We keep hearing the same thing from astronomy clubs and keen amateurs: they want a 16 inch (406 mm) Dobsonian telescope that goes in an ordinary car and finds objects by itself. I'd like us to build 300 a year, at a build cost of about 3,000 euros each with the optics. Packed, the tube can't be longer than 1,200 mm. Two people do the lifting, so keep the tube under 37 kg with its caps on and the base under 55 kg. The base has to pass a 900 mm doorway in one piece and come apart by hand for the car. Once the base is on the ground, they should be observing within 15 minutes.

It should point anywhere from horizon to zenith and all the way round, slew at 3 degrees a second or more, and land within 10 arcminutes of the target. People will also just grab it and push. That must work at any moment, with no more than 50 N at the upper end of the tube, and it mustn't lose its place. A 1 kg eyepiece mustn't make it droop. The eyepiece should never be more than 2.1 m up, so that a small step is enough. Once the mirrors are aligned, they should stay aligned wherever it points.

It has to take standard 2 inch (50.8 mm) and 1.25 inch (31.75 mm) eyepieces, with at least 30 mm of focus travel. Power is a 12 V battery through a 5.5 x 2.1 mm plug, 3 A at most, and our handset has an RJ12 plug. Expect nights from -10 to 40 °C with heavy dew. It's stored indoors.

**Design reasoning**

**How long, how high**

The focal length comes first, because it sets the tube length and the height of the eyepiece. At f/6 the mirror would focus at 2,436 mm and the eyepiece would pass 2.4 m. At f/5 it would just scrape under 2.1 m, with struts some 230 mm longer. I take 1,800 mm, f/4.4. The eyepiece is highest at about 73 degrees of altitude, not at the zenith, because it also stands out from the tube: 808 mm of axis height + √(1,000² + 303²) = 1,853 mm.

The tube is then 1,693 mm long, so it must shorten. Eight loose poles would pack smallest, but someone has to fit them in the dark and realign the mirrors. I let the upper tube slide on three struts instead. A stroke of 610 mm closes it to 1,083 mm, or 1,085 with the front cap.

The struts are stock 25 x 2 mm aluminium tube. At the horizon each carries a third of the upper tube's 77 N over 633 mm free length. With both ends held parallel, that sags 26 x 633³ / (12 x 69,000 x 9,630) = 0.8 mm. A 20 mm tube would sag twice as much. Acetal stops meet the guides at full length and fix the mirror spacing. Three sprung balls then click into the struts and hold about 100 N, an estimate to be tested, but a 1 kg eyepiece makes the load 86 N, so one hand must stay on the upper tube until it has the clamp described at the end.

**Keeping the tube under 37 kg**

A plain 50 mm glass disc would weigh 14.4 kg and need a support cell with many points. I buy a conical borosilicate mirror of 10.8 kg, held at its middle. Its 106 N acts about 52 mm off the seat when the tube is level. To keep the whole seat pressed, the clamp needs 106 x 52 / 13.9 = 400 N, where 13.9 mm is the core radius of its 45 to 88 mm ring. Five disc springs give 750 N. The bolt tightens on an aluminium post, so only the springs press the glass.

The shells are 1.2 mm aluminium, about 4.5 kg together. Steel of 0.8 mm would add 4.2 kg and put the tube at 37.5 kg. Cast rings stiffen the shell ends and carry the struts.

The light cone is 379 / 1,800 x 406 = 85 mm wide at the flat mirror. I fit a flat of 100 mm minor axis, so that more than the centre of the field is fully lit.

**The rocker**

The tail of the tube sweeps 611 mm from the altitude axis, and the azimuth drive's knob stands 92 mm above the turntable. An axis 723 mm above the turntable leaves about 20 mm between them. The braces outside the side boards need a disc 836 mm across. I make it 838 mm, or 840 with its edge band, and it carries three feet at 360 mm radius.

The boards are 25 mm fibreboard, lacquered and edge-banded. Birch plywood stands damp better but costs more, and the telescope lives indoors. In an 18 mm board, the 6.6 mm bolt holes along the edge would leave under 6 mm each side; here they leave 9. Twelve knob screws take the rocker apart. A bought ball ring carries the weight, and the central shaft centres the turntable and takes the drive's torque.

The tube's left hub slides into a dovetail saddle on the altitude shaft. The right hub turns in an open cradle.

**Motors that can be pushed**

A belt drive holds position only while the motor is powered. A single-start worm with a lead angle of 3.6 degrees locks at rest, since even greased friction of 0.1 corresponds to 5.7 degrees. With 120 teeth and a 30:44 spur pair, a motor at 130 rpm gives 780 x 30/44 / 120 = 4.4 degrees a second.

A worm can't be driven backwards, so the wheel is squeezed between two cork linings and slips when pushed. The altitude torque is boxed in from both sides. A 1 kg eyepiece pulls 10 Nm, and the tube's own imbalance, about 13 mm by estimate, adds 4. On the other side, 50 N at the grip knobs, 896 mm from the axis, is 45 Nm, which must cover clutch, cradle and that imbalance. A spring force of 700 N gives 700 x 2 faces x 0.045 m x 0.35 = 22 Nm. Azimuth has no weight to hold, but near the zenith the grip is only about 270 mm from its axis. A spring force of 530 N would give 16 to 17 Nm and take about 60 N there, so it gets 260 N, which gives 8.2 Nm. That squeezes its two disc springs by only 0.24 mm in all, a seventh of a turn of the clutch knob, so the knob is set with a spring scale at the grip, and again as the cork wears.

Counting motor turns would lose the position at the first push. Each axis therefore has its own code ring on the clutch hub: 2,937 lines read four ways is 1.8 arcminutes a count.

**Focus**

At f/4.4 sharp focus is only about 0.02 mm deep each way. A 4 mm shaft rolling on the drawtube moves it 12.6 mm a turn, too coarse alone, so a bought 10:1 ball reducer drives it for fine work. A polyurethane cushion presses shaft and drawtube against four small bearings, which takes out the play. The 1.25 inch adapter and the 2 inch extension put their eyepieces at the same height.

**Making 300 a year**

The cost aim rules out die casting. If a die for one 470 mm ring costs 30,000 euros, that is 100 euros a telescope in the first year. Tube rings, altitude hubs, mirror carrier and focuser body are sand cast, with draft and 1.5 mm of stock on the fits. Shells are cut flat with all their holes, rolled and welded. Boards are routed, and their edge holes are drilled in a jig. Shafts and clutch parts are turned, worm wheels hobbed, and struts and guides cut from tube and extrusion. Optics, motors, bearings, encoders and fasteners are bought.

**Order of assembly**

1. Ground disc with feet, ball ring, felt and pivot; then the turntable and azimuth drive.
2. Altitude drive, lock block and motor board on the left panel, cradle on the right; then bolt up the rocker and plug in the lead between the drives.
3. Hubs on the lower shell; mirror, carrier and rear ring as one unit into its tail.
4. Upper tube with focuser, flat and struts. The lower strut ring slides over the struts and the stops are pinned on the bench.
5. Join the tube, lower it into the saddle, clamp it and align the mirrors.

**Check against the brief**

- Packed length: met, 1,085 mm. Whether it fits an ordinary car beside the 840 mm discs must be tried.
- Mass: by estimate 33.3 kg for the tube with caps and 47.7 kg for the base. Both meet the limits, to be confirmed on the scales.
- Doorway: met, 840 mm over the discs and a few millimetres more over the plugged-in lead. The base comes apart by hand: met.
- Eyepiece height: met, 1,853 mm.
- Horizon to zenith and full circle: met; a rubber buffer stops both ends of altitude.
- Slewing: met, 4.4 degrees a second at the motor's rated speed.
- Pointing: missed at worst. The encoders see lost motion, but the worm mesh has 0.1 / 75 rad = 4.6 arcminutes of backlash, worm end float could add as much, and code ring run-out about 2.5. At worst that would make 11.7, so a shim ring behind one worm bearing, its thickness picked at assembly, takes out the end float, which leaves about 7 on each axis. Both axes at their worst still make 7.1 x √2 = 10, and an encoder count of 1.8 on each makes it 12.6. The worms must be set closer, which their brackets' screw holes allow: 0.05 mm of backlash would give 9.3. Landing must then be tested near the horizon, where azimuth counts in full.
- Push: altitude to be tested. It works out at 28 N with a light eyepiece and balanced tube and 44 N at worst with 1 kg, but cork friction of 0.45 instead of 0.35 would take that just past 50 N. So this clutch knob must be set by spring scale too, to 28 N with the tube balanced. Azimuth is to be tested too. It is hardest near the zenith, where 50 N at the grip gives 50 x 0.27 = 13.5 Nm. The clutch takes 8.2 Nm of that, or 8.2 x 0.45 / 0.35 = 10.5 Nm with cork friction of 0.45, which leaves 3 Nm for the drag of ball ring and felt. So soft a clutch holds less well in wind; drag and wind both have to be tested. The code rings count every push while the power is on. A push with it off loses the place; the buyer must be asked whether that will do.
- 1 kg eyepiece: the tube holds, 14 Nm against the clutch's 22; the focuser's friction grip is to be tested.
- Eyepieces and focus: met, both barrels and 38 mm of travel.
- Supply: not shown. The specified 18 W is 1.5 A at 12 V, but two motors at 130 rpm and 0.5 Nm give 13.6 W at their shafts, before losses. Full-load current and starting peaks must be measured, and the motor board must keep them to 3 A. The jack and handset socket fit.
- Alignment: not shown. Coma allows an f/4.4 mirror 0.011 x 4.4³ = 0.9 mm off axis, and strut sag alone takes 0.8. Play in guides and cell must be added, and the struts stiffened if it's too much.
- 15-minute set-up, dew and temperature: to be tested.
- Cost: not costed; the parts must be priced against 3,000 euros. Fibreboard, sand casting and stock tube serve it.

Weak spots that remain: the cradle is open, the drive covers aren't sealed, the aluminium worm wheel has no throat, and the focuser's rollers sit on plain pins. Against heavy dew the covers need a seal or the motor board a coating, and the wheel's wear has to be worked out.

**The closed tube can swing, the upper tube can drop**

Closing the tube moves 77 N back by 610 mm, which makes it 47 Nm tail-heavy, more than the clutch holds. A tight tension knob adds some 30 Nm to the clutch's 22, but the tube's own imbalance can add 4 to the 47, so 52 Nm of estimated friction would face 51. So a lock knob holds the saddle upright. It turns in an aluminium block on the left panel, and twelve turns drive its M8 screw 11 mm into the saddle's rim. Even the full 51 Nm would put only 51 / 0.087 = 590 N on the screw, 5 mm out from the block, and bend it to about 110 MPa. The tube must close only with this knob in, and the knob must stay in until the closed tube has been lifted out. A label beside it must say so.

Safe closing is still missed. The upper tube is lowered by hand, and the three balls' 100 N leaves little over 77 N. Nor can a label keep anyone from closing the tube with the lock knob out. Either slip can crush a hand. A clamp that grips by itself must hold the upper tube wherever it is let go, and let it slide only with the lock knob in. Its grip on a wet strut, its release and its link to the knob have to be worked out, and it has to be load-tested.

Clamp and label aren't in the model that follows yet, and both hold up the release.

design.py (build123d, millimetres) builds the pieces and their assembly, and ends with product, the parts list, where each made piece names the folder of its shop programs. Its other words: bodies: what moves as one, the first standing still; joins: how the copies of a body hold; joints: a tree, each at 0 in the pose drawn; after: joints that move first; holds_by: the pair that keeps a setting, or hand, or load; loose: taken away before the rest moves; stops: copies that meet at the end of a range; couples: gears, screws, belts and cables; followers: pushed along until they touch; cables: drawn only; order: each copy with the way it comes from, and how far; show: about six seconds of the product at work; comes_out: pulls right out; planet: wheels on a carrier; carries: the load of its use; yearly: how many are made in a year; spec: the ratings, loads, sizes and flows of such a product. Part 1 of 4:

FILE: design.py
"""406 mm collapsible Dobsonian telescope with a worm drive and a slip clutch on each axis."""

from functools import cache
from math import acos, asin, cos, degrees, pi, radians, sin, sqrt, tan

from build123d import *


PITCH = {3: 0.5, 4: 0.7, 5: 0.8, 6: 1, 8: 1.25, 10: 1.5, 12: 1.75}
CLEAR = {3: 3.4, 4: 4.5, 5: 5.5, 6: 6.6, 8: 9}
DRAFT, STOCK = 2, 1.5  # draft on castings and mouldings, and stock for machining

# Rocker; heights count from the top of the turntable
BOARD, BAND, DISC_D, DISC_GAP = 25, 1, 838, 10
FOOT_H, FOOT_R = 25, 360
SLEW_D, SLEW_W, SLEW_T, SLEW_H = 600, 15, 12, 14  # the turntable bearing: one ring's width and height, and the height of both
FELT_D, FELT_T = SLEW_D + 24, 5  # a felt strip stands round the bearing and wipes the turntable
SHIELD_D, SHIELD_T = 560, 1
TABLE_Z = FOOT_H + 2 * BOARD + DISC_GAP
AXIS_H, SIDE_X, SIDE_TOP, SIDE_REAR = 723, 262, 850, -262
SIDE_FRONT, FRONT_Y, FRONT_H, WINDOW_X, WINDOW_H = 290, 252, 520, 150, 375
RACK_H, RACK_W, RACK_DEPTH, RACK_LIP, RACK_T = 380, 160, 85, 30, 2
RACK_HOLES = [(-40, 48, 52), (18, 48, 33), (58, 48, 33)]  # x, y and diameter, for 2 and 1.25 inch barrels
BRACE_Y, BRACE_W, BRACE_H, TOE_W, TOE_KNOB = -28, 90, 590, 129, 111
SILL, HAND_Y, HAND_H, HAND_R = 45, -150, 110, 69  # SILL: the wood under a knob screw
BUFFER_D, HANDLE_SPAN, WASHER_T, INSERT_L, DOWEL_AT = 60, 120, 1.6, 20, 25

# Tube; places count along it from the altitude axis, and angle 270 is its top
ALTITUDE, TUBE_X = 58, 6
TUBE_R, SHEET, SPIGOT_H = 227, 1.2, 18
SPIGOT_R = TUBE_R - SHEET - 0.2
REAR, LOWER_END, UPPER_START, FRONT = -565, 232, 890, 1128
REAR_R, REAR_H, RECESS, REAR_BORE = 235, 35, 29, 324
RING_R, RING_BORE, LOBE_R, LOWER_T, UPPER_T, RIM_R, RIM_T = 234, 439, 30, 15, 12, 231, 16
CAP_SEAT, CAP_SEAT_DEPTH = RING_BORE + 2 * STOCK, 12
SEAM_ANGLES, SEAM_INSET = [22.5 + 45 * k for k in range(8)], 10
STRUT_R, STRUT_D, STRUT_WALL, STRUT_ANGLES, STROKE = 254, 25, 2, (270, 40, 140), 610
GUIDE_L, GUIDE_BORE, GUIDE_FRONT, STOP_L, CUP_D, CUP_DEPTH, PIN_AT = 72, 30, 23, 24, 25.2, 16, 8
LINER_BORE, LINER_LIP, LINER_LIP_T, STRUT_BUFFER_D, STRUT_BUFFER_T = 25.25, 33, 2, 35, 8
LINER_WINDOW = 10.5  # wing screw and detent pass through it
STRUT_BUFFER_BORE = STRUT_D - 0.6  # stretched over the strut
SOCKET_L = UPPER_START - STROKE - LOWER_END - LOWER_T - STRUT_BUFFER_T
STRUT_START = LOWER_END - GUIDE_L - CUP_DEPTH
STRUT_L = UPPER_START - SOCKET_L + CUP_DEPTH - STRUT_START
CLAMP_AT, DETENT_AT, BINOCULAR = 45, 20, 100  # up the guide; how far the second seat shortens the tube
BALL_D, BALL_STROKE, DETENT_GAP, DETENT_SEAT = 6, 2, 0.4, 4.5  # three seated balls hold 100 N, and the upper tube weighs 77 N
BALL_OUT = sqrt(BALL_D ** 2 - DETENT_SEAT ** 2) / 2
HUB_R, HUB_PARTING, IDLE_FACE, JOURNAL_R, CRADLE_T = 104, 239, 254, 96, 14
TAIL_W, TAIL_L, TAIL_TOP, TAIL_ANGLE, TAIL_PLAY, SADDLE_D, SADDLE_T, GROOVE = 110, 140, 255, 14, 1, 174, 22, 12
TAIL_NOSE, TAIL_TAPER, TAIL_DROP, TAIL_RAMP, HUB_CHAMFER = 86, 30, 6, 16, 3  # lead the tube into the rocker
LOCK_R, LOCK_L, LOCK_W, LOCK_T, LOCK_Z = 91, 30, 60, 25, 7  # the block clears the dovetail's corners; LOCK_Z: its screw's depth behind the saddle's face

# Optics
APERTURE, FOCAL_LENGTH, FOCUS_AT, EYEPIECE_SEAT = 406, 1800, 1000, 152  # the seat's height over the shell
VERTEX = FOCUS_AT + TUBE_R + EYEPIECE_SEAT - FOCAL_LENGTH
CELL_FACE, CELL_T, ARM_T, LOOP_AT, LOOP_R, RIB, CELL_HUB_D = -500, 32, 12, 96, 52, 8.5, 92
CELL_ANGLES, CELL_R, LOCK_TURN = (74, 194, 314), 175, -9
MIRROR_BORE, SEAT_H, SPOT_D, SPOT_DEPTH, CORK_T, SLEEVE_T, POST_D, POST_BORE, POST_FOOT = 30, 5, 98, STOCK, 1, 6, 18, 11, -4
MIRROR_SPRINGS, MIRROR_SPRING_H = 5, 1.4  # as fitted: 750 N, and 620 to 830 N if the glass is 1 mm thinner or thicker
MIRROR_T = VERTEX - CELL_FACE - SEAT_H - CORK_T
POST_L = VERTEX - CELL_FACE + SLEEVE_T + MIRROR_SPRINGS * MIRROR_SPRING_H - POST_FOOT
SPRING_L = CELL_FACE - ARM_T - REAR - REAR_H
SPIDER_AT, SPIDER_T, SPIDER_R, VANE_W = 1103, 20, 20, 18
LUG_R, LUG_T, VANE_T, VANE_START, VANE_END = 33, 7, 0.8, 23.5, 212
FLAT_MINOR, FLAT_T, HOLDER_D, HOLDER_GAP = 100, 18, 50, 12
HOLDER_L = SPIDER_AT - SPIDER_T / 2 - HOLDER_GAP - FOCUS_AT - FLAT_T * sqrt(2)

# Focuser and finder; heights count from the shell, x runs along the tube
FOCUSER_ANGLE, BASE_L, BASE_W, BASE_T, BODY_H, BODY_BORE, CHEEK_X, CHEEK_Y = 225, 110, 104, 11, 56, 59, 41, 47
DRAW_D, DRAW_START, DRAW_SHOULDER, DRAW_FLAT, DRAW_OUT, NECK_D, NECK_L = 58, -5, 78, 27.8, 16, 56, 8
SHAFT_D, SHAFT_H, COLLAR_H, ADAPTER_BARREL = 4, 34, 20, 25
SHAFT_Y = DRAW_FLAT + SHAFT_D / 2 - 0.03  # the pad presses the shaft into the flat
SHAFT_HOLE, REDUCER_THREAD, PAD_L, CUSHION_H = 4.4, 10, 4, 3.4  # the cushion as squeezed
ADAPTER_H = EYEPIECE_SEAT - DRAW_SHOULDER - COLLAR_H
BARREL_D, BARREL_SEAT, EXTENSION_D = 50.75, 50.85, 62  # for 2 inch (50.8) barrels
ROLLER_R, ROLLER_ANGLES, ROLLER_HEIGHTS, ROLLER_WELL, ROLLER_HOLE = DRAW_D / 2 + 3.5, (220, 320), (19, 49), 8.2, 2.98
ROLLER_SPOT_D, ROLLER_SPOT_AT, ROLLER_HOLE_DEPTH = 5, 16, 25.5  # each pin hole starts on a spot face, so far from its roller
FINDER_ANGLE, FINDER_AT, FINDER_H, FINDER_RING, FINDER_BORE, BRACKET_L, STALK_W = 251, 978, 85, 68, 59, 62, 18
MOUTH_L, MOUTH_ANGLE = 3, 20  # leads the finder's O-ring into the bracket
SHOE_L, SHOE_H, SHOE_FLOOR, FINDER_FOOT = 52, 16, 8, 32

# Drives; z counts outward from the board that carries the drive, and the motor lies toward -y
COVER_R, COVER_H, WALL, NOSE_W, NOSE_L, NOSE_R, NOSE_H, LIP, NOSE_TILT = 117, 73, 3, 206, 185, 170, 62, 10, 65
PORT_D, PORT_WALL, PORT_THREAD, PORT_BACK, PORT_WASHER_T = 12.2, 3.6, 13, 17, 2.5  # the wall is flat inside, for the washer
HANDSET_D, HANDSET_HOLE = 20, 20.2  # the thread of the handset's socket, and its hole
PLATE_T, HOUSING_D, HOUSING_END, FLANGE_T = 6, 52, 17, 4.5
SHAFT_END, SHAFT_THREAD, SHAFT_TOP, HEAD_D, AXIS_D, END_FLOAT = -30, 49.7, 72, 42, 20, 0.5
WHEEL_Z, WHEEL_W, LINING_T, CLUTCH_D, CLUTCH_T, CLUTCH_BOSS = 32, 10, 1, 110, 6, 44
CLUTCH_RISE, CLUTCH_WEAR = 4, 1.5  # the plate's middle is raised over the hub's boss, with room for the linings to wear
CLUTCH_LOW, CLUTCH_FACE = WHEEL_Z - WHEEL_W / 2 - LINING_T - CLUTCH_T, WHEEL_Z + WHEEL_W / 2 + LINING_T
CLUTCH_HIGH = CLUTCH_FACE + CLUTCH_RISE + CLUTCH_T
CODE_D, CODE_BORE, CODE_T = 104, 86, 0.5  # the encoder ring
REGISTER_D = CODE_BORE - 0.04  # centres that ring on the clutch hub
HUB_PIN_Z, DRIVE_PIN_R, DRIVE_PIN_TIGHT, DRIVE_PIN_FREE = 31.25, 16, 4.98, 5.05
AZIMUTH_SPRING_H, DISC_SPRING_H = 1.48, 1.2  # as fitted: 260 and 700 N, so that azimuth slips at 8 Nm and altitude at 22
WORM_MODULE, WHEEL_TEETH, WORM_D, WORM_L, WORM_JOURNAL, BACKLASH = 1.25, 120, 20, 30, 10.01, 0.1
LEAD_ANGLE = asin(WORM_MODULE / WORM_D)
WHEEL_MODULE = WORM_MODULE / cos(LEAD_ANGLE)
WORM_LEAD, WORM_Y = pi * WHEEL_MODULE, -(WHEEL_MODULE * WHEEL_TEETH + WORM_D) / 2
POST_IN, POST_OUT, POST_W, BRACKET_FLOOR, MOTOR_PLATE_T = 37, 49, 34, 10.5, 3
SPUR_MODULE, PINION_TEETH, GEAR_TEETH, SPUR_W, SPUR_START, SPUR_HUB = 1, 30, 44, 8, 6, 8
MOTOR_OFFSET = SPUR_MODULE * (PINION_TEETH + GEAR_TEETH) / 2 + 0.15  # room for the play of the screws
SPACER_L, PCB_T = 45, 1.6
PCB_CORNERS = [(-85, 22), (85, 22), (85, 58), (60, 84), (-60, 84), (-85, 58)]
PCB_HOLES = [(-79, 30), (79, 30), (52, 77), (-52, 77)]

UP, DOWN = (Align.CENTER, Align.CENTER, Align.MIN), (Align.CENTER, Align.CENTER, Align.MAX)
FLIP, CUT = Rot(180, 0, 0), Mode.SUBTRACT


def at(point, way=(0, 0, 1), across=None):
    """A place whose z points that way."""
    return Location(Plane(origin=point, x_dir=across, z_dir=way))


def radial(angle, r, z=0):
    """A place whose z points outward from the Z axis, and whose x runs along that axis."""
    return Rot(0, 0, angle) * at((r, 0, z), (1, 0, 0), (0, 0, 1))


def circle(r, count, start=0, z=0):
    return [Rot(0, 0, start + 360 * k / count) * Pos(r, 0, z) for k in range(count)]


def within(frames, *places):
    """Those places in each of the frames."""
    return [frame * place for frame in frames for place in places]


def seen_from(frame, places, down=0):
    return [frame.inverse() * place * Pos(0, 0, -down) for place in places]


# Frames
TABLE = Pos(0, 0, TABLE_Z)
GROUND = Pos(0, 0, FOOT_H + BOARD)
SLEW_OUTER, SLEW_INNER = GROUND * Pos(0, 0, DISC_GAP - SLEW_H), GROUND * Pos(0, 0, DISC_GAP) * FLIP
LEFT, RIGHT = (at((x, 0, TABLE_Z), (1, 0, 0), (0, 1, 0)) for x in (-SIDE_X - BOARD, SIDE_X))
BRACES = [at((s * (SIDE_X + BOARD), BRACE_Y + s * BOARD / 2, TABLE_Z), (0, -s, 0), (s, 0, 0)) for s in (-1, 1)]
FRONT_PANEL = at((0, FRONT_Y + BOARD, TABLE_Z), (0, -1, 0), (1, 0, 0))
RACK = TABLE * Pos(0, FRONT_Y + BOARD, RACK_H)
EXTENSION = RACK * Pos(*RACK_HOLES[0][:2])
TUBE = Pos(TUBE_X, 0, TABLE_Z + AXIS_H) * Rot(ALTITUDE - 90, 0, 0)
ALT_DRIVE = at((-SIDE_X - BOARD, 0, TABLE_Z + AXIS_H), (-1, 0, 0), (0, -1, 0)) * Rot(0, 0, -NOSE_TILT)
DRIVES = [TABLE, ALT_DRIVE]
DRIVE_HUB, IDLE_HUB = (TUBE * at((0, 0, 0), (s, 0, 0), (0, s, 0)) for s in (-1, 1))
SHAFTS = [TABLE, DRIVE_HUB * Pos(0, 0, SIDE_X + BOARD + TUBE_X)]
SADDLE = SHAFTS[1] * Pos(0, 0, SHAFT_END + 2 - SADDLE_T)
CRADLE = RIGHT * Pos(0, AXIS_H, 0) * Rot(0, 180, 0)
LOCK_BLOCK = LEFT * Pos(LOCK_R, AXIS_H, BOARD)
WORM = at((0, WORM_Y, WHEEL_Z), (1, 0, 0), (0, 1, 0))
GEAR_SIDE = WORM * Pos(0, 0, POST_OUT)
MOTOR = GEAR_SIDE * Pos(-MOTOR_OFFSET, 0, 0)
PCB = ALT_DRIVE * Pos(0, 0, PLATE_T + SPACER_L)
REAR_RING, UPPER_RING = TUBE * Pos(0, 0, REAR), TUBE * Pos(0, 0, UPPER_START)
LOWER_RING, RIM = (TUBE * Pos(0, 0, z) * Rot(0, 180, 0) for z in (LOWER_END + LOWER_T, FRONT))
LOWER_SHELL, UPPER_SHELL = REAR_RING * Pos(0, 0, REAR_H), UPPER_RING * Pos(0, 0, UPPER_T)
CELL = TUBE * Pos(0, 0, CELL_FACE)
MIRROR = CELL * Pos(0, 0, SEAT_H + CORK_T)
STRUTS = [TUBE * Rot(0, 0, a) * Pos(STRUT_R, 0, 0) for a in STRUT_ANGLES]
GUIDES = within(STRUTS, Pos(0, 0, LOWER_END - GUIDE_L))
SPIDER = TUBE * Pos(0, 0, SPIDER_AT) * Rot(0, 0, FOCUSER_ANGLE)
VANES = [SPIDER * p for p in circle(0, 4)]
VANE_FACE = at((0, -VANE_T / 2, 0), (0, 1, 0), (1, 0, 0))
FLAT = TUBE * Pos(0, 0, FOCUS_AT) * Rot(0, 0, FOCUSER_ANGLE)
HOLDER = FLAT * Pos(0, 0, FLAT_T * sqrt(2))
FOCUSER = TUBE * radial(FOCUSER_ANGLE, TUBE_R, FOCUS_AT)
FOCUS_SHAFT = FOCUSER * at((-CHEEK_X, SHAFT_Y, SHAFT_H), (-1, 0, 0), (0, 1, 0))
COLLAR = FOCUSER * Pos(0, 0, DRAW_SHOULDER)
ADAPTER = COLLAR * Pos(0, 0, COLLAR_H)
SHOE = TUBE * radial(FINDER_ANGLE, TUBE_R, FINDER_AT) * at((0, 0, 0), (1, 0, 0), (0, 1, 0))
FINDER = SHOE * Pos(0, FINDER_H, 0)

# Fasteners: each place is the face that the head bears on
FEET = [GROUND * p * FLIP for p in circle(FOOT_R, 3, 90, -BOARD)]
SLEW_OUTER_HOLES, SLEW_INNER_HOLES = circle((SLEW_D - SLEW_W) / 2, 4, 0, SLEW_T), circle((SLEW_D - 3 * SLEW_W) / 2, 4, 45, SLEW_T)
SLEW_SCREWS = within([SLEW_OUTER], *SLEW_OUTER_HOLES)  # the turntable only lies on the inner ring, so that the shaft alone centres it
PIVOT_T = BOARD + DISC_GAP + SHAFT_END + 2
PIVOT_SCREWS = within([GROUND], *circle(44, 4, 0, PIVOT_T))
SHAFT_HOLES = circle(16, 4, 45)
HUB_PIN, DRIVE_PINS = radial(0, 0, HUB_PIN_Z), circle(DRIVE_PIN_R, 2, 90)
TOE_KNOBS = within(BRACES, at((TOE_KNOB, SILL, BOARD / 2), (0, 1, 0)))
SIDE_KNOBS = within([LEFT, RIGHT], at((HAND_Y, SILL, BOARD / 2), (0, 1, 0)))
FRONT_KNOBS = [FRONT_PANEL * at((x, SILL, BOARD / 2), (0, 1, 0)) for x in (-WINDOW_X, WINDOW_X)]
TABLE_KNOBS = TOE_KNOBS + SIDE_KNOBS + FRONT_KNOBS
CORNER_KNOBS = [at((s * (SIDE_X + BOARD), FRONT_Y + BOARD / 2, TABLE_Z + h), (s, 0, 0), (0, 0, 1)) for s in (-1, 1) for h in (90, 270, 450)]
INSERTS, DOWELS = within(TABLE_KNOBS, Pos(0, 0, -SILL)), within(CORNER_KNOBS, Pos(0, 0, -BOARD - DOWEL_AT))
BRACE_SCREWS = within(BRACES, *[at((-BOARD, h, BOARD / 2), (-1, 0, 0)) for h in (120, 340, 560)])
HANDLES = [at((s * (SIDE_X + BOARD), 60, TABLE_Z + 430), (s, 0, 0), (0, 1, 0)) for s in (-1, 1)]  # the grips span the base's centre of mass
HANDLE_WASHERS = within(HANDLES, *[p * FLIP for p in circle(HANDLE_SPAN / 2, 2, 0, -BOARD)])
RACK_SCREWS = [at((x, RACK_T, -18), (0, 1, 0)) for x in (-60, 60)]
BUFFER = FRONT_PANEL * Pos(TUBE_X, AXIS_H - RING_R - BUFFER_D / 2, BOARD)
CRADLE_SCREWS = [CRADLE * Rot(0, 0, a) * Pos(JOURNAL_R + 9, 0, CRADLE_T) for a in (225, 270, 315)]
PLATE_SCREWS, HOUSING_SCREWS = circle(72, 4, 45, PLATE_T), circle(32, 4, 45, PLATE_T + FLANGE_T)
BRACKET_SCREWS = [Pos(x, WORM_Y - 11.5, PLATE_T + BRACKET_FLOOR) for x in (-27, 27)]
READER = Pos(0, 48, PLATE_T)
READER_SCREWS = within([READER], *circle(10, 2, 0, 3))
SPACERS = [Pos(x, y, PLATE_T) for x, y in PCB_HOLES]
MOTOR_PLATE_SCREWS = [GEAR_SIDE * Pos(x, y, MOTOR_PLATE_T) for y in (-19, 12) for x in (-12, 12)]
MOTOR_SCREWS = within([MOTOR], *circle(15.5, 4, 45, MOTOR_PLATE_T))
SPUR_GRUB = SPUR_START + SPUR_W + SPUR_HUB / 2
EARS = [Pos(x, -8, 0) for x in (2 - COVER_R, COVER_R - 2)]
COVER_SCREWS = within(EARS + [Pos(s * (NOSE_W + LIP) / 2, -125, 0) for s in (-1, 1)], Pos(0, 0, WALL))
PORTS = [Pos(0, NOSE_R - NOSE_L, 0) * radial(a, NOSE_R) * Rot(0, DRAFT, 0) * Pos(38, 0, 0) * Rot(0, 0, turn) for a, turn in ((242, 0), (298, 180))]
JACK, SWITCH, HANDSET_SOCKET = (Pos(x, y, NOSE_H) for x, y in ((-82, -108), (-62, -134), (-34, -156)))
SADDLE_KNOB_Z = GROOVE / 2
LOCK_BLOCK_SCREWS = [LOCK_BLOCK * Pos(LOCK_L / 2, y, LOCK_T) for y in (-21, 21)]
LOCK_AXIS = at((LOCK_L, 0, LOCK_T - LOCK_Z), (1, 0, 0))
FIXTURE_HOLES = circle(90, 4, 0, HUB_PARTING)  # hold the drive hub on the mill, and drain it
STOP_PIN, STOP_PIN_HOLE = Pos(0, -TAIL_L / 2 - 4, 0), 7.97
HUB_SCREWS = [Rot(0, a, 0) * Pos(0, y, TUBE_R) * FLIP for a in (-17.5, 17.5) for y in (-58, 58)]
REAR_SCREWS, LOWER_SCREWS, UPPER_SCREWS, RIM_SCREWS = (
    [ring * radial(a, TUBE_R, t + SEAM_INSET) for a in SEAM_ANGLES]
    for ring, t in ((REAR_RING, REAR_H), (LOWER_RING, LOWER_T), (UPPER_RING, UPPER_T), (RIM, RIM_T)))
GUIDE_HOLES = [Pos(-14, y, GUIDE_L) for y in (-21, 21)]
GUIDE_SCREWS = within(within(GUIDES, *GUIDE_HOLES), Pos(0, 0, LOWER_T))
SOCKET_SCREWS = within(STRUTS, Pos(0, 0, UPPER_START + UPPER_T))
GRIPS = [UPPER_RING * radial(a, RING_R, UPPER_T / 2) for a in (0, 180)]
CELL_STUDS = [CELL * Rot(0, 0, a) * Pos(CELL_R, 0, 0) for a in CELL_ANGLES]
CELL_LOCKS = [CELL * Rot(0, 0, a + LOCK_TURN) * Pos(CELL_R, 0, -ARM_T) * FLIP for a in CELL_ANGLES]
CELL_HUB = CELL * Pos(0, 0, SPOT_DEPTH - CELL_T) * Rot(0, 0, 30) * FLIP
CELL_HUB_HOLES = circle(38, 3, 0, 12)
VANE_STUDS = within(VANES, at((VANE_END - 14, 0, 0), (1, 0, 0), (0, 1, 0)))
STUD_HOLE = at((-VANE_T / 2, 0, 7), (-1, 0, 0))
LUG_HOLES = [VANE_FACE * Pos(LUG_R - 5, y, 0) for y in (-5, 5)]

TILT_HOLES = circle(12, 3, 0, SPIDER_T / 2)
FOCUSER_SCREWS = [Pos(x, 0, -TUBE_R) * Rot(a, 0, 0) * Pos(0, 0, TUBE_R + BASE_T) for x in (-48, 48) for a in (-10, 10)]
ROLLERS = [Rot(0, 0, a) * at((ROLLER_R, 0, h), (0, s, 0)) for a, s in zip(ROLLER_ANGLES, (1, -1)) for h in ROLLER_HEIGHTS]
ROLLER_SPOTS = within(ROLLERS, Pos(0, 0, ROLLER_SPOT_AT))
TENSION, FOCUS_LOCK = (at((0, 0, h), (0, 1, 0)) for h in (SHAFT_H, BODY_H - 7))
COLLAR_GRUB, ADAPTER_GRUB = radial(90, 0, COLLAR_H - 6), radial(90, 0, ADAPTER_H - 7)
SHOE_SCREWS = [at((0, 0, z), (0, -1, 0)) for z in (12, SHOE_L - 12)]
SHOE_GRUB = at((0, (SHOE_FLOOR + SHOE_H) / 2, SHOE_L / 2), (-1, 0, 0))
FINDER_STOP = at((0, SHOE_FLOOR, SHOE_L + 3.5), (0, -1, 0))  # its head rests on the shoe's front end
FINDER_SCREWS = [radial(a, 0, 14) for a in (90, 180, 315)]  # two thumb screws, and the plunger facing them


def outline(*corners):
    """A face through corners (x, y); a third number rounds that corner, or chamfers it if negative."""
    with BuildSketch() as face:
        Polygon(*[c[:2] for c in corners], align=None)
        for x, y, size in (c for c in corners if len(c) == 3):
            corner = face.vertices().sort_by_distance((x, y, 0))[0]
            fillet(corner, size) if size > 0 else chamfer(corner, -size)
    return face.sketch


def turned(*corners, mode=Mode.ADD):
    """Revolves a half section of corners (diameter, z) about Z."""
    section = Plane.XZ * outline(*[(d / 2, *rest) for d, *rest in corners])
    add(revolve(section, Axis.Z, mode=Mode.PRIVATE), mode=mode)


def slope(height):
    return height * tan(radians(DRAFT))

def drilled(places, d, depth, sink=0):
    """A hole down from each place, countersunk to the diameter sink."""
    mouth = [(sink, 0.5), (sink, 0), (d, (d - sink) / 2)] if sink else [(d, 0.5)]
    with Locations(*places):
        turned((0, 0.5), *mouth, (d, -depth), (0, -depth - 0.3 * d), mode=CUT)


def tapped(places, d, depth):
    """A blind thread down from each place; its core is drilled three pitches deeper."""
    core, deep = d - PITCH[d], depth + 3 * PITCH[d]
    with Locations(*places):
        turned((0, 0.5), (d, 0.5), (d, -depth), (core, -depth), (core, -deep), (0, -deep - 0.3 * core), mode=CUT)


def ring(outer, inner, height):
    with BuildPart() as part:
        turned((inner, 0), (outer, 0), (outer, height), (inner, height))
    return part.part


# ---------------------------------------------------------------- rocker


SLEW_GROOVE, DRAIN_D = (SLEW_D - 100, FELT_D + 4), 8  # the groove's inner side runs out into the windows


def make_ground_disc():
    with BuildPart() as disc:
        Cylinder(DISC_D / 2, BOARD, align=DOWN)
        turned((SLEW_GROOVE[0], 0), (SLEW_GROOVE[1], 0), (SLEW_GROOVE[1], DISC_GAP - SLEW_H), (SLEW_GROOVE[0], DISC_GAP - SLEW_H), mode=CUT)
        drilled(seen_from(GROUND, PIVOT_SCREWS, PIVOT_T) + seen_from(GROUND, FEET), 2.8, 20)
        drilled(seen_from(GROUND, SLEW_SCREWS, SLEW_T), 2.8, 16)
        with Locations(*circle(SLEW_D / 2 + 1, 4, 45)):
            Hole(DRAIN_D / 2)  # drains the groove at the bearing's rim
        with BuildSketch(Plane.XY.rotated((0, 0, 90))) as windows:  # a spoke runs toward each foot
            Circle(267)
            Circle(65, mode=CUT)
            with Locations(*circle(0, 3)):
                Rectangle(DISC_D, 40, align=(Align.MIN, Align.CENTER), mode=CUT)
            fillet(windows.vertices(), 20)
        extrude(amount=-BOARD, mode=CUT)
    return disc.part


def make_dust_shield():  # shuts the windows from below, so that no grit from the ground reaches the bearing
    with BuildPart() as shield:
        Cylinder(SHIELD_D / 2, SHIELD_T, align=UP)
        with Locations(*circle(SHIELD_D / 4, 6)):
            Hole(4 / 2)  # lets dew out
    return shield.part


def make_turntable():
    with BuildPart() as disc:
        Cylinder(DISC_D / 2, BOARD, align=DOWN)
        Hole(HOUSING_D / 2 + 1)
        drilled(seen_from(TABLE, TABLE_KNOBS, SILL), 8, INSERT_L + 1)
        drive_pilots(Pos())
    return disc.part


def drive_pilots(drive):
    drilled(within(within([drive], *PLATE_SCREWS), Pos(0, 0, -PLATE_T)), 2.8, 20)
    drilled(within(within([drive], *COVER_SCREWS), Pos(0, 0, -WALL)), 2.5, 18)


def side_outline():
    return outline((SIDE_REAR, 0), (SIDE_FRONT, 0), (SIDE_FRONT, 550, 180), (220, 768, 120), (30, SIDE_TOP, 180), (-152, SIDE_TOP, 120))


def hand_hole():
    with BuildSketch() as hole:
        with Locations((HAND_Y, HAND_H)):
            Circle(HAND_R)
        with Locations((HAND_Y, SILL)):
            Rectangle(2 * HAND_R, SILL, align=(Align.CENTER, Align.MAX), mode=CUT)
    return hole.sketch


def side_panel(frame, side):
    """What both panels have; side is 0 on the left and 1 on the right."""
    extrude(side_outline(), BOARD)
    extrude(hand_hole(), BOARD, mode=CUT)
    drilled(seen_from(frame, [SIDE_KNOBS[side]]), CLEAR[6], SILL)
    drilled(seen_from(frame, CORNER_KNOBS[3 * side:][:3] + HANDLE_WASHERS[2 * side:][:2]), CLEAR[6], BOARD)
    drilled(seen_from(frame, BRACE_SCREWS[3 * side:][:3]), CLEAR[5], BOARD, 10)


def make_left_panel():
    with BuildPart() as panel:
        side_panel(LEFT, 0)
        with Locations((0, AXIS_H)):
            Hole(HOUSING_D / 2 + 1)
        drive_pilots(LEFT.inverse() * ALT_DRIVE)
        drilled(seen_from(LEFT, LOCK_BLOCK_SCREWS, LOCK_T), 3.5, 17)
    return panel.part


def make_right_panel():
    with BuildPart() as panel:
        side_panel(RIGHT, 1)
        drilled([Pos(0, AXIS_H, BOARD)], 10, BOARD)
        drilled(seen_from(RIGHT, CRADLE_SCREWS, CRADLE_T), 2.8, 20)
    return panel.part


def front_outline():
    dip = [(215, FRONT_H, 60), (0, FRONT_H - 50, 600), (-215, FRONT_H, 60)]  # clears the strut ring
    return outline((-SIDE_X, 0), (SIDE_X, 0), (SIDE_X, FRONT_H), *dip, (-SIDE_X, FRONT_H))


def make_front_panel():
    with BuildPart() as panel:
        with BuildSketch():
            add(front_outline())
            with Locations((-WINDOW_X, SILL), (WINDOW_X, SILL)):
                RectangleRounded(110, WINDOW_H, 15, align=(Align.CENTER, Align.MIN), mode=CUT)
        extrude(amount=BOARD)
        drilled(seen_from(FRONT_PANEL, FRONT_KNOBS), CLEAR[6], SILL)
        drilled(seen_from(FRONT_PANEL, CORNER_KNOBS, BOARD), CLEAR[6], DOWEL_AT + 15)
        drilled(seen_from(FRONT_PANEL, within(DOWELS, radial(90, BOARD / 2))), 10, BOARD)
        drilled(seen_from(FRONT_PANEL, [BUFFER]), 3.5, 20)
        drilled(seen_from(FRONT_PANEL, within([RACK], *RACK_SCREWS), RACK_T), 2.5, 18)
    return panel.part


def make_eyepiece_rack():
    t = RACK_T
    with BuildPart() as rack:
        extrude(Plane.YZ * outline((0, -RACK_LIP), (t, -RACK_LIP), (t, -t, t), (RACK_DEPTH, -t), (RACK_DEPTH, 0), (0, 0, 2 * t)), RACK_W / 2, both=True)
        fillet(rack.edges().filter_by(Axis.Z).group_by(Axis.Y)[-1], 12)
        for x, y, d in RACK_HOLES:
            with Locations((x, y)):
                Hole(d / 2)
        drilled(RACK_SCREWS, 4, t)
    return rack.part


def brace_outline():
    toe = SILL - BAND
    return outline((0, 0), (TOE_W - BAND, 0), (TOE_W - BAND, toe, 9), (BRACE_W, toe, 8), (BRACE_W, BRACE_H, 35), (0, BRACE_H))


def make_brace():
    with BuildPart() as brace:
        extrude(brace_outline(), BOARD)
        drilled(seen_from(BRACES[0], TOE_KNOBS[:1]), CLEAR[6], SILL)
        drilled(seen_from(BRACES[0], BRACE_SCREWS[:3], BOARD), 3.5, 36)
    return brace.part


def band(board, x0, x1, y0):
    """The lipping that seals a board's edge between x0 and x1, above y0."""
    with BuildSketch() as strip:
        add(board)
        offset(amount=BAND, kind=Kind.INTERSECTION)
        add(board, mode=CUT)
        Polygon((x0, y0), (x1, y0), (x1, 2 * SIDE_TOP), (x0, 2 * SIDE_TOP), align=None, mode=Mode.INTERSECT)
    extrude(strip.sketch, BOARD)


def make_disc_band():
    return ring(DISC_D + 2 * BAND, DISC_D, BOARD)


def make_side_band():
    with BuildPart() as strip:
        band(side_outline(), SIDE_REAR - 9, SIDE_FRONT + 9, 0.3)
    return strip.part


def make_front_band():
    with BuildPart() as strip:
        band(front_outline(), -SIDE_X, SIDE_X, 0)
    return strip.part


def make_brace_band():
    with BuildPart() as strip:
        band(brace_outline(), 0, TOE_W + 9, 0)
        drilled(seen_from(BRACES[0], TOE_KNOBS[:1]), 8, BAND)
    return strip.part


HAND_GAP = degrees(acos((HAND_H - SILL) / HAND_R)) + 3  # the band ends so far to each side of the sill's middle


def make_hand_band():
    with BuildPart() as strip:
        with BuildSketch(Plane.XZ.rotated((0, 0, HAND_GAP - 90))):
            with Locations((HAND_R, 0)):
                Rectangle(BAND, BOARD, align=(Align.MAX, Align.MIN))
        revolve(axis=Axis.Z, revolution_arc=360 - 2 * HAND_GAP)
    return strip.part


def make_pivot_flange():
    with BuildPart() as flange:
        turned((10, 0), (110, 0), (110, PIVOT_T, -0.5), (HEAD_D + 0.05, PIVOT_T, -0.4), (HEAD_D + 0.05, PIVOT_T - 2), (10, PIVOT_T - 2))
        drilled(within(SHAFT_HOLES, FLIP), CLEAR[5], PIVOT_T - 2, 11.2)
        drilled(seen_from(GROUND, PIVOT_SCREWS), CLEAR[4], PIVOT_T, 8)
    return flange.part


def make_cradle():
    with BuildPart() as cradle:
        with BuildSketch():
            SlotArc(CenterArc((0, 0), JOURNAL_R + 9.1, 220, 100), 18)
        extrude(amount=CRADLE_T)
        drilled(seen_from(CRADLE, CRADLE_SCREWS), CLEAR[4], CRADLE_T, 8)
    return cradle.part


def make_friction_disc():  # with the tension knob tight it brakes 30 Nm; the closed tube needs the lock knob as well
    return ring(2 * (JOURNAL_R - HUB_CHAMFER), 166, SIDE_X - TUBE_X - IDLE_FACE)


# ---------------------------------------------------------------- drives


def make_drive_plate():
    with BuildPart() as plate:
        with BuildSketch():
            Circle(100)
            with Locations((0, WORM_Y)):
                RectangleRounded(2 * POST_OUT, POST_W + 10, 6)
            Circle(HOUSING_D / 2 + 0.15, mode=CUT)
        extrude(amount=PLATE_T)
        drilled(PLATE_SCREWS, CLEAR[4], PLATE_T, 8)
        with Locations(*HOUSING_SCREWS, *BRACKET_SCREWS):
            Hole(4 / 2)
        with Locations(*READER_SCREWS, *SPACERS):
            Hole(3 / 2)
    return plate.part


def make_housing():
    end, top, seat = HOUSING_END, PLATE_T + FLANGE_T, 41.99
    with BuildPart() as housing:
        turned((seat, -end, -0.5), (HOUSING_D, -end, -0.5), (HOUSING_D, PLATE_T), (76, PLATE_T), (76, top, -0.5), (HOUSING_D, top), (HOUSING_D, end, -0.5),
               (seat, end, -0.5), (seat, end - 12), (37, end - 12), (37, 12 - end), (seat, 12 - end))  # M7 seats for two 6004 bearings
        drilled(HOUSING_SCREWS, CLEAR[4], FLANGE_T)
    return housing.part


def make_axis_shaft():
    head, shoulder, high, seat = -HOUSING_END - 2, -HOUSING_END - END_FLOAT, CLUTCH_HIGH - 1, AXIS_D - 0.01  # g6: it slides into its bearings by hand
    with BuildPart() as shaft:
        turned((0, SHAFT_END), (HEAD_D, SHAFT_END, -0.5), (HEAD_D, head, -0.5), (25, head), (25, shoulder), (seat, shoulder),
               (seat, high, -1.5), (12, high), (12, SHAFT_TOP, -1.25), (0, SHAFT_TOP))  # M12 end, whose plain root centres the disc springs
        with Locations(HUB_PIN):
            Hole(6 / 2)
        drilled(within(SHAFT_HOLES, Pos(0, 0, SHAFT_END) * FLIP), 5, head - SHAFT_END)
    return shaft.part


def make_clutch_hub():  # pinned to the shaft without play; it carries the encoder ring, and the wheel turns on its boss
    nose, face, top, boss = HOUSING_END + END_FLOAT, CLUTCH_LOW + CLUTCH_T, CLUTCH_FACE + CLUTCH_RISE - CLUTCH_WEAR, CLUTCH_BOSS - 0.06
    with BuildPart() as hub:
        turned((AXIS_D, nose), (26, nose), (26, CLUTCH_LOW - CODE_T), (REGISTER_D, CLUTCH_LOW - CODE_T), (REGISTER_D, CLUTCH_LOW),
               (CLUTCH_D, CLUTCH_LOW, -0.5), (CLUTCH_D, face, -0.5), (boss, face), (boss, top, -0.5), (AXIS_D, top, -0.3))
        with Locations(HUB_PIN):
            Hole(6 / 2)
        with Locations(*DRIVE_PINS):
            Hole(DRIVE_PIN_TIGHT / 2)
    return hub.part


def make_clutch_plate():
    bore, recess, top = AXIS_D + 0.05, CLUTCH_BOSS + 2, CLUTCH_RISE + CLUTCH_T
    boss = recess + 2 * CLUTCH_T
    with BuildPart() as plate:
        turned((bore, CLUTCH_RISE, -0.5), (recess, CLUTCH_RISE), (recess, 0, -0.5), (CLUTCH_D, 0, -0.5), (CLUTCH_D, CLUTCH_T, -0.5), (boss, CLUTCH_T), (boss, top, -0.5), (bore, top))
        with Locations(*DRIVE_PINS):
            Hole(DRIVE_PIN_FREE / 2)
    return plate.part


def make_lining():
    return ring(CLUTCH_D - 2, 72, LINING_T)


def make_clutch_knob():
    neck = COVER_H + 2 - (CLUTCH_HIGH + 2 * DISC_SPRING_H)
    with BuildPart() as knob:
        turned((0, 0), (30, 0, -0.5), (30, neck), (52, neck, -1), (52, neck + 17, 5), (0, neck + 17))
        tapped([FLIP], 12, 25)
    return knob.part


def gear_face(module, teeth):
    """Involute teeth of 20 degrees, the first on +x."""
    pitch, angle = module * teeth / 2, radians(20)
    root, tip = pitch - 1.25 * module, pitch + module

    def flank(r, side):
        roll = acos(min(pitch * cos(angle) / r, 1))
        half = (pi * module / 2 - BACKLASH) / (2 * pitch) + tan(angle) - angle - tan(roll) + roll
        return Vector(r * cos(half), side * r * sin(half))

    with BuildLine() as tooth:
        for side in (-1, 1):
            ThreePointArc(flank(root, side), flank(pitch, side), flank(tip, side))
        RadiusArc(flank(tip, 1), flank(tip, -1), tip)
        RadiusArc(flank(root, -1).rotate(Axis.Z, 360 / teeth), flank(root, 1), root)
    return Face(Wire([edge.rotate(Axis.Z, 360 * k / teeth) for k in range(teeth) for edge in tooth.edges()]))


def make_worm_wheel():
    twist = degrees(WHEEL_W * tan(LEAD_ANGLE) / (WHEEL_MODULE * WHEEL_TEETH))
    teeth = gear_face(WHEEL_MODULE, WHEEL_TEETH)
    with BuildPart() as wheel:
        loft([Pos(0, 0, s * WHEEL_W / 2) * Rot(0, 0, s * twist) * teeth for s in (-1, 1)], ruled=True)
        Hole(CLUTCH_BOSS / 2)
    return wheel.part


def worm_blank():
    tip, half, seat, end = WORM_D + 2 * WORM_MODULE, WORM_L / 2, POST_OUT - 8, POST_OUT + SPUR_START + SPUR_W + SPUR_HUB
    with BuildPart() as blank:
        turned((0, -POST_OUT), (WORM_JOURNAL, -POST_OUT, -0.5), (WORM_JOURNAL, -POST_IN), (14, -POST_IN), (14, -half - 4.25), (tip, -half),
               (tip, half), (14, half + 4.25), (14, seat), (WORM_JOURNAL, seat), (WORM_JOURNAL, end, -0.5), (0, end))
    return blank.part


WORM_ROOT = WORM_D / 2 - 1.25 * WORM_MODULE
WORM_TIP_WIDTH = WORM_LEAD / 2 - 2.5 * WORM_MODULE * tan(radians(20))


def make_worm():
    depth = 2.5 * WORM_MODULE
    narrow, wide = WORM_TIP_WIDTH / 2, WORM_TIP_WIDTH / 2 + depth * tan(radians(20))
    section = Plane.XZ * outline((WORM_ROOT, -narrow), (WORM_ROOT + depth, -wide), (WORM_ROOT + depth, wide), (WORM_ROOT, narrow))
    groove = sweep(section, Helix(WORM_LEAD, WORM_LEAD, WORM_D / 2), is_frenet=True)
    with BuildPart() as worm:
        add(worm_blank())
        for k in range(-5, 5):
            add(Pos(0, 0, k * WORM_LEAD) * groove, mode=CUT)
        with Locations((4.5, 0, POST_OUT + SPUR_GRUB)):
            Box(2, 10, 6, align=(Align.MIN, Align.CENTER, Align.CENTER), mode=CUT)  # flat for the set screw
    return worm.part


WORM_SHIM_T = 0.3  # as drawn; picked at assembly so that the worm turns freely without end float
WORM_SEAT, WORM_SEAT_DEPTH = 25.99, POST_OUT + POST_IN + 8 + WORM_SHIM_T


def make_worm_bracket():
    low, top = PLATE_T - WHEEL_Z, POST_W / 2
    with BuildPart() as bracket:
        with Locations((0, low, 0)):
            Box(POST_W, top - low, 2 * POST_OUT, align=(Align.CENTER, Align.MIN, Align.CENTER))
        with Locations((0, low + BRACKET_FLOOR, 0)):
            Box(POST_W, 2 * top - low, 2 * POST_IN, align=(Align.CENTER, Align.MIN, Align.CENTER), mode=CUT)
        Hole(22 / 2)
        with Locations((0, 0, POST_OUT)):
            Cylinder(WORM_SEAT / 2, WORM_SEAT_DEPTH, align=DOWN, mode=CUT)  # M7 for two 6000 bearings, which the motor plate shuts in
        drilled(seen_from(WORM, BRACKET_SCREWS), CLEAR[4], BRACKET_FLOOR)
        tapped(seen_from(WORM, MOTOR_PLATE_SCREWS[:2], MOTOR_PLATE_T), 4, 9)
        drilled(seen_from(WORM, MOTOR_PLATE_SCREWS[2:], MOTOR_PLATE_T), 4, POST_OUT - POST_IN)
    return bracket.part

def make_motor_plate():
    with BuildPart() as plate:
        with BuildSketch():
            add(outline((POST_W / 2 + 1, -25, 3), (POST_W / 2 + 1, 19, 3), (-MOTOR_OFFSET - 19, 19, 8), (-MOTOR_OFFSET - 19, -25, 8)))
            Circle(10, mode=CUT)
            with Locations((-MOTOR_OFFSET, 0)):
                Circle(6.15, mode=CUT)
        extrude(amount=MOTOR_PLATE_T)
        drilled(seen_from(GEAR_SIDE, MOTOR_PLATE_SCREWS), CLEAR[4], MOTOR_PLATE_T)
        drilled(seen_from(GEAR_SIDE, MOTOR_SCREWS), CLEAR[3], MOTOR_PLATE_T)
    return plate.part


def spur_blank(teeth, bore, nose):
    """With a nose, the blank reaches back to the worm's bearing."""
    tip, start, end = SPUR_MODULE * (teeth + 2), SPUR_START, SPUR_START + SPUR_W
    back = [(bore, 0, -0.3), (nose, 0), (nose, start)] if nose else [(bore, start, -0.3)]
    with BuildPart() as blank:
        turned(*back, (tip, start), (tip, end), (bore + 10, end), (bore + 10, end + SPUR_HUB, -0.5), (bore, end + SPUR_HUB))
    return blank.part


def spur_gear(teeth, bore, nose=0):
    with BuildPart() as gear:
        add(spur_blank(teeth, bore, nose))
        extrude(gear_face(SPUR_MODULE, teeth), SPUR_START + SPUR_W + SPUR_HUB, dir=(0, 0, 1), mode=Mode.INTERSECT)
        drilled([radial(0, bore / 2 + 5, SPUR_GRUB)], 4, 6)
    return gear.part


GEAR, PINION = (GEAR_TEETH, 10.04, 14), (PINION_TEETH, 6.02, 0)


def make_gear():
    return spur_gear(*GEAR)


def make_pinion():
    return spur_gear(*PINION)


# ---------------------------------------------------------------- covers


def nose_outline(inset):
    with BuildSketch() as nose:
        with Locations((0, NOSE_R - NOSE_L)):
            Circle(NOSE_R - inset)
        Rectangle(NOSE_W - 2 * inset, 2 * NOSE_L, align=(Align.CENTER, Align.MAX), mode=Mode.INTERSECT)
        fillet(nose.vertices().group_by(Axis.Y)[0], 20 - inset)
    return nose.sketch


def cover_form(inset):
    """The cover's outside, or with inset the room in it."""
    with BuildPart() as nose:
        extrude(nose_outline(inset), NOSE_H - inset, taper=DRAFT)
        fillet(nose.edges().group_by(Axis.Z)[-1], 6 - inset)
    with BuildPart() as form:
        r, h = COVER_R - inset, COVER_H - inset
        turned((0, 0), (2 * r, 0), (2 * (r - slope(h)), h, 7 - inset), (0, h))
        add(nose.part)
    return form.part


@cache
def cover_outside():
    with BuildPart() as outside:
        add(cover_form(0))
        with BuildSketch():
            add(nose_outline(-LIP))
            Rectangle(2 * NOSE_W, 120, mode=CUT)
        extrude(amount=WALL)
        with Locations(*EARS):
            turned((0, 0), (22, 0), (22 - 2 * slope(42), 42, 1), (0, 42))
            turned((0, WALL), (15, WALL, 1), (15 + slope(2 * COVER_H), COVER_H + 1), (0, COVER_H + 1), mode=CUT)
    return outside.part

@cache
def cover_moulding():
    with BuildPart() as room:
        add(cover_form(WALL))
        with Locations(*EARS):
            turned((0, 0), (20.6, 0), (20.6 + slope(2 * COVER_H), COVER_H), (0, COVER_H), mode=CUT)
        with Locations(*within(PORTS, Pos(0, 0, -PORT_WALL))):
            Box(2 * COVER_H, 40, WALL, align=UP, mode=CUT)
    with BuildPart() as cover:
        add(cover_outside())
        add(room.part, mode=CUT)
        drilled([Pos(0, 0, COVER_H)], 34, WALL)
        drilled(COVER_SCREWS, 4, WALL)
    return cover.part


def make_azimuth_cover():
    with BuildPart() as cover:
        add(cover_moulding())
        drilled(PORTS[:1], PORT_D, PORT_WALL)
    return cover.part


def make_altitude_cover():
    with BuildPart() as cover:
        add(cover_moulding())
        drilled(PORTS[1:], PORT_D, PORT_WALL)
        for place, d in ((JACK, 8.2), (SWITCH, 20), (HANDSET_SOCKET, HANDSET_HOLE)):
            drilled([place], d, WALL)
    return cover.part


def make_motor_board():
    with BuildPart() as board:
        with BuildSketch():
            Polygon(*PCB_CORNERS, align=None)
            with Locations(*PCB_HOLES):
                Circle(3.2 / 2, mode=CUT)
        extrude(amount=PCB_T)
    return board.part


# ---------------------------------------------------------------- altitude bearings


def tail_section(width, top, depth):
    """A dovetail across x, widest at the height top."""
    root = width / 2 - depth * tan(radians(TAIL_ANGLE))
    return Plane.XZ * outline((-root, top - depth), (root, top - depth), (width / 2, top), (-width / 2, top))


def saddle_blank():
    with BuildPart() as blank:
        turned((0, 0), (SADDLE_D, 0, -1), (SADDLE_D, SADDLE_T, -1), (HEAD_D + 0.05, SADDLE_T, -0.4), (HEAD_D + 0.05, SADDLE_T - 2), (10, SADDLE_T - 2), (10, 4), (0, 4))
    return blank.part


def make_saddle():
    with BuildPart() as saddle:
        add(saddle_blank())
        extrude(Pos(TAIL_PLAY / 2, 0, 0) * tail_section(TAIL_W + TAIL_PLAY, GROOVE, GROOVE), SADDLE_D, both=True, mode=CUT)
        drilled(within(SHAFT_HOLES, Pos(0, 0, GROOVE) * FLIP), CLEAR[5], SADDLE_T, 11.2)
        drilled([STOP_PIN * FLIP], STOP_PIN_HOLE, SADDLE_T)
        drilled([radial(0, SADDLE_D / 2, SADDLE_KNOB_Z)], 6, (SADDLE_D - TAIL_W) / 2 + 3)
        drilled([radial(180, SADDLE_D / 2, LOCK_Z)], CLEAR[8], 13, 11)  # faces the lock knob when the tube is upright
    return saddle.part


def make_lock_block():
    with BuildPart() as block:
        Box(LOCK_L, LOCK_W, LOCK_T, align=(Align.MIN, Align.CENTER, Align.MIN))
        drilled(seen_from(LOCK_BLOCK, LOCK_BLOCK_SCREWS), CLEAR[5], LOCK_T, 10)
        drilled([LOCK_AXIS], 8, LOCK_L)
    return block.part


def hub_dish():
    """A dish with four bosses, which sits on the shell; z counts from the tube's axis."""
    low, floor = 205, HUB_PARTING - 6  # the rim's two horns end in flat feet
    turned((0, HUB_PARTING), (2 * HUB_R, HUB_PARTING), (2 * (HUB_R - slope(HUB_PARTING - low)), low), (2 * HUB_R - 13, low),
           (2 * (HUB_R - 6.5 - slope(floor - low)), floor, 3), (0, floor))
    with Locations(*[(p.position.X, p.position.Y) for p in HUB_SCREWS]):
        turned((0, low), (24, low), (24 + 2 * slope(floor - low), floor + 1), (0, floor + 1))
    Cylinder(TUBE_R, 3 * HUB_R, rotation=(90, 0, 0), mode=CUT)


def tail_outline():
    """The dovetail seen from outside; its nose goes into the saddle first."""
    x, y = TAIL_W / 2, TAIL_L / 2
    return outline((-TAIL_NOSE / 2, -y), (TAIL_NOSE / 2, -y), (x, TAIL_TAPER - y), (x, y), (-x, y), (-x, TAIL_TAPER - y))


def nose_ramp():
    split(bisect_by=Plane((0, -TAIL_L / 2, TAIL_TOP - TAIL_DROP), (1, 0, 0), Vector(0, 0, 1).rotate(Axis.X, TAIL_RAMP)), keep=Keep.BOTTOM)


def drive_hub_casting():
    with BuildPart() as hub:
        hub_dish()
        with BuildSketch(Plane.XY.offset(HUB_PARTING)):
            offset(tail_outline(), STOCK + 0.5)
        extrude(amount=TAIL_TOP + STOCK - HUB_PARTING, taper=DRAFT)
        nose_ramp()
    return hub.part


def make_drive_hub():
    with BuildPart() as tail:
        extrude(tail_section(TAIL_W, TAIL_TOP, TAIL_TOP - HUB_PARTING), TAIL_L / 2, both=True)
        extrude(tail_outline(), TAIL_TOP, mode=Mode.INTERSECT)
        nose_ramp()
    with BuildPart() as hub:
        hub_dish()
        add(tail.part)
        tapped(HUB_SCREWS, 6, 13)
        drilled(FIXTURE_HOLES, CLEAR[5], 6)
    return hub.part


def idle_hub_casting():
    top, d = IDLE_FACE + STOCK, 2 * (JOURNAL_R + STOCK)
    with BuildPart() as hub:
        hub_dish()
        turned((0, HUB_PARTING), (d + 1, HUB_PARTING), (d, top), (0, top))
        turned((30, top), (32, HUB_PARTING + 1, 3), (170, HUB_PARTING + 1, 3), (171, top), mode=CUT)
    return hub.part


def make_idle_hub():
    with BuildPart() as hub:
        add(idle_hub_casting())
        turned((2 * JOURNAL_R, HUB_PARTING + 2), (3 * HUB_R, HUB_PARTING + 2), (3 * HUB_R, IDLE_FACE + 5), (0, IDLE_FACE + 5), (0, IDLE_FACE), (2 * JOURNAL_R, IDLE_FACE, -HUB_CHAMFER), mode=CUT)
        drilled([Pos(0, 0, IDLE_FACE)], 8, IDLE_FACE - HUB_PARTING + 6)
        tapped(HUB_SCREWS, 6, 13)
    return hub.part


# ---------------------------------------------------------------- tube


def shell(length):
    turned((2 * (TUBE_R - SHEET), 0), (2 * TUBE_R, 0), (2 * TUBE_R, length), (2 * (TUBE_R - SHEET), length))


LOWER_SHELL_L, UPPER_SHELL_L = LOWER_END - REAR - REAR_H, FRONT - RIM_T - UPPER_START - UPPER_T
LOWER_SHELL_HOLES = {CLEAR[4]: seen_from(LOWER_SHELL, REAR_SCREWS + LOWER_SCREWS), CLEAR[6]: seen_from(LOWER_SHELL, within([DRIVE_HUB, IDLE_HUB], *HUB_SCREWS))}
UPPER_SHELL_HOLES = {
    CLEAR[4]: seen_from(UPPER_SHELL, UPPER_SCREWS + RIM_SCREWS + within([SHOE], *SHOE_SCREWS)) + seen_from(UPPER_SHELL, within([FOCUSER], *FOCUSER_SCREWS), BASE_T),
    CLEAR[5]: seen_from(UPPER_SHELL, within(VANES, radial(0, TUBE_R))), BODY_BORE + 5: seen_from(UPPER_SHELL, [FOCUSER])}


def pierced_shell(length, holes):
    with BuildPart() as tube:
        shell(length)
        for d, places in holes.items():
            with Locations(*places):
                Cylinder(d / 2, 10, mode=CUT)
    return tube.part


def make_lower_shell():
    return pierced_shell(LOWER_SHELL_L, LOWER_SHELL_HOLES)


def make_upper_shell():
    return pierced_shell(UPPER_SHELL_L, UPPER_SHELL_HOLES)


def spigot_stock(shoulder):
    """The outer corners of a cast spigot, from its root to its tip."""
    d, top = 2 * (SPIGOT_R + STOCK), shoulder + SPIGOT_H
    return [(d + 6, shoulder + STOCK), (d + 2 * slope(SPIGOT_H), shoulder + STOCK, 2), (d, top)]


def shell_seat(shoulder):
    """Machines a ring's spigot and shoulder, and taps it for the shell's screws."""
    turned((2 * SPIGOT_R, shoulder), (3 * RING_R, shoulder), (3 * RING_R, shoulder + 2 * SPIGOT_H), (2 * SPIGOT_R, shoulder + 2 * SPIGOT_H), mode=CUT)
    drilled([radial(a, SPIGOT_R, shoulder + SEAM_INSET) for a in SEAM_ANGLES], 4, 13)


def rear_ring_casting():
    d = 2 * REAR_R
    with BuildPart() as casting:
        turned((d, REAR_H), (d - 0.2, REAR_H + STOCK), *spigot_stock(REAR_H), (RING_BORE + 1, REAR_H + SPIGOT_H), (RING_BORE - 1, REAR_H, 3), (REAR_BORE, REAR_H),
               (REAR_BORE + 1, RECESS, 1.5), (d - 14, RECESS, 3), (d - 11, 0, 1.5), (d - 2 * slope(REAR_H), 0, 1.5))
    return casting.part


def make_rear_ring():
    with BuildPart() as rear:
        add(rear_ring_casting())
        shell_seat(REAR_H)
        with Locations(*seen_from(REAR_RING, CELL_STUDS)):
            Hole(CLEAR[6] / 2)
        with Locations(*seen_from(REAR_RING, CELL_LOCKS)):
            Hole(5 / 2)
    return rear.part
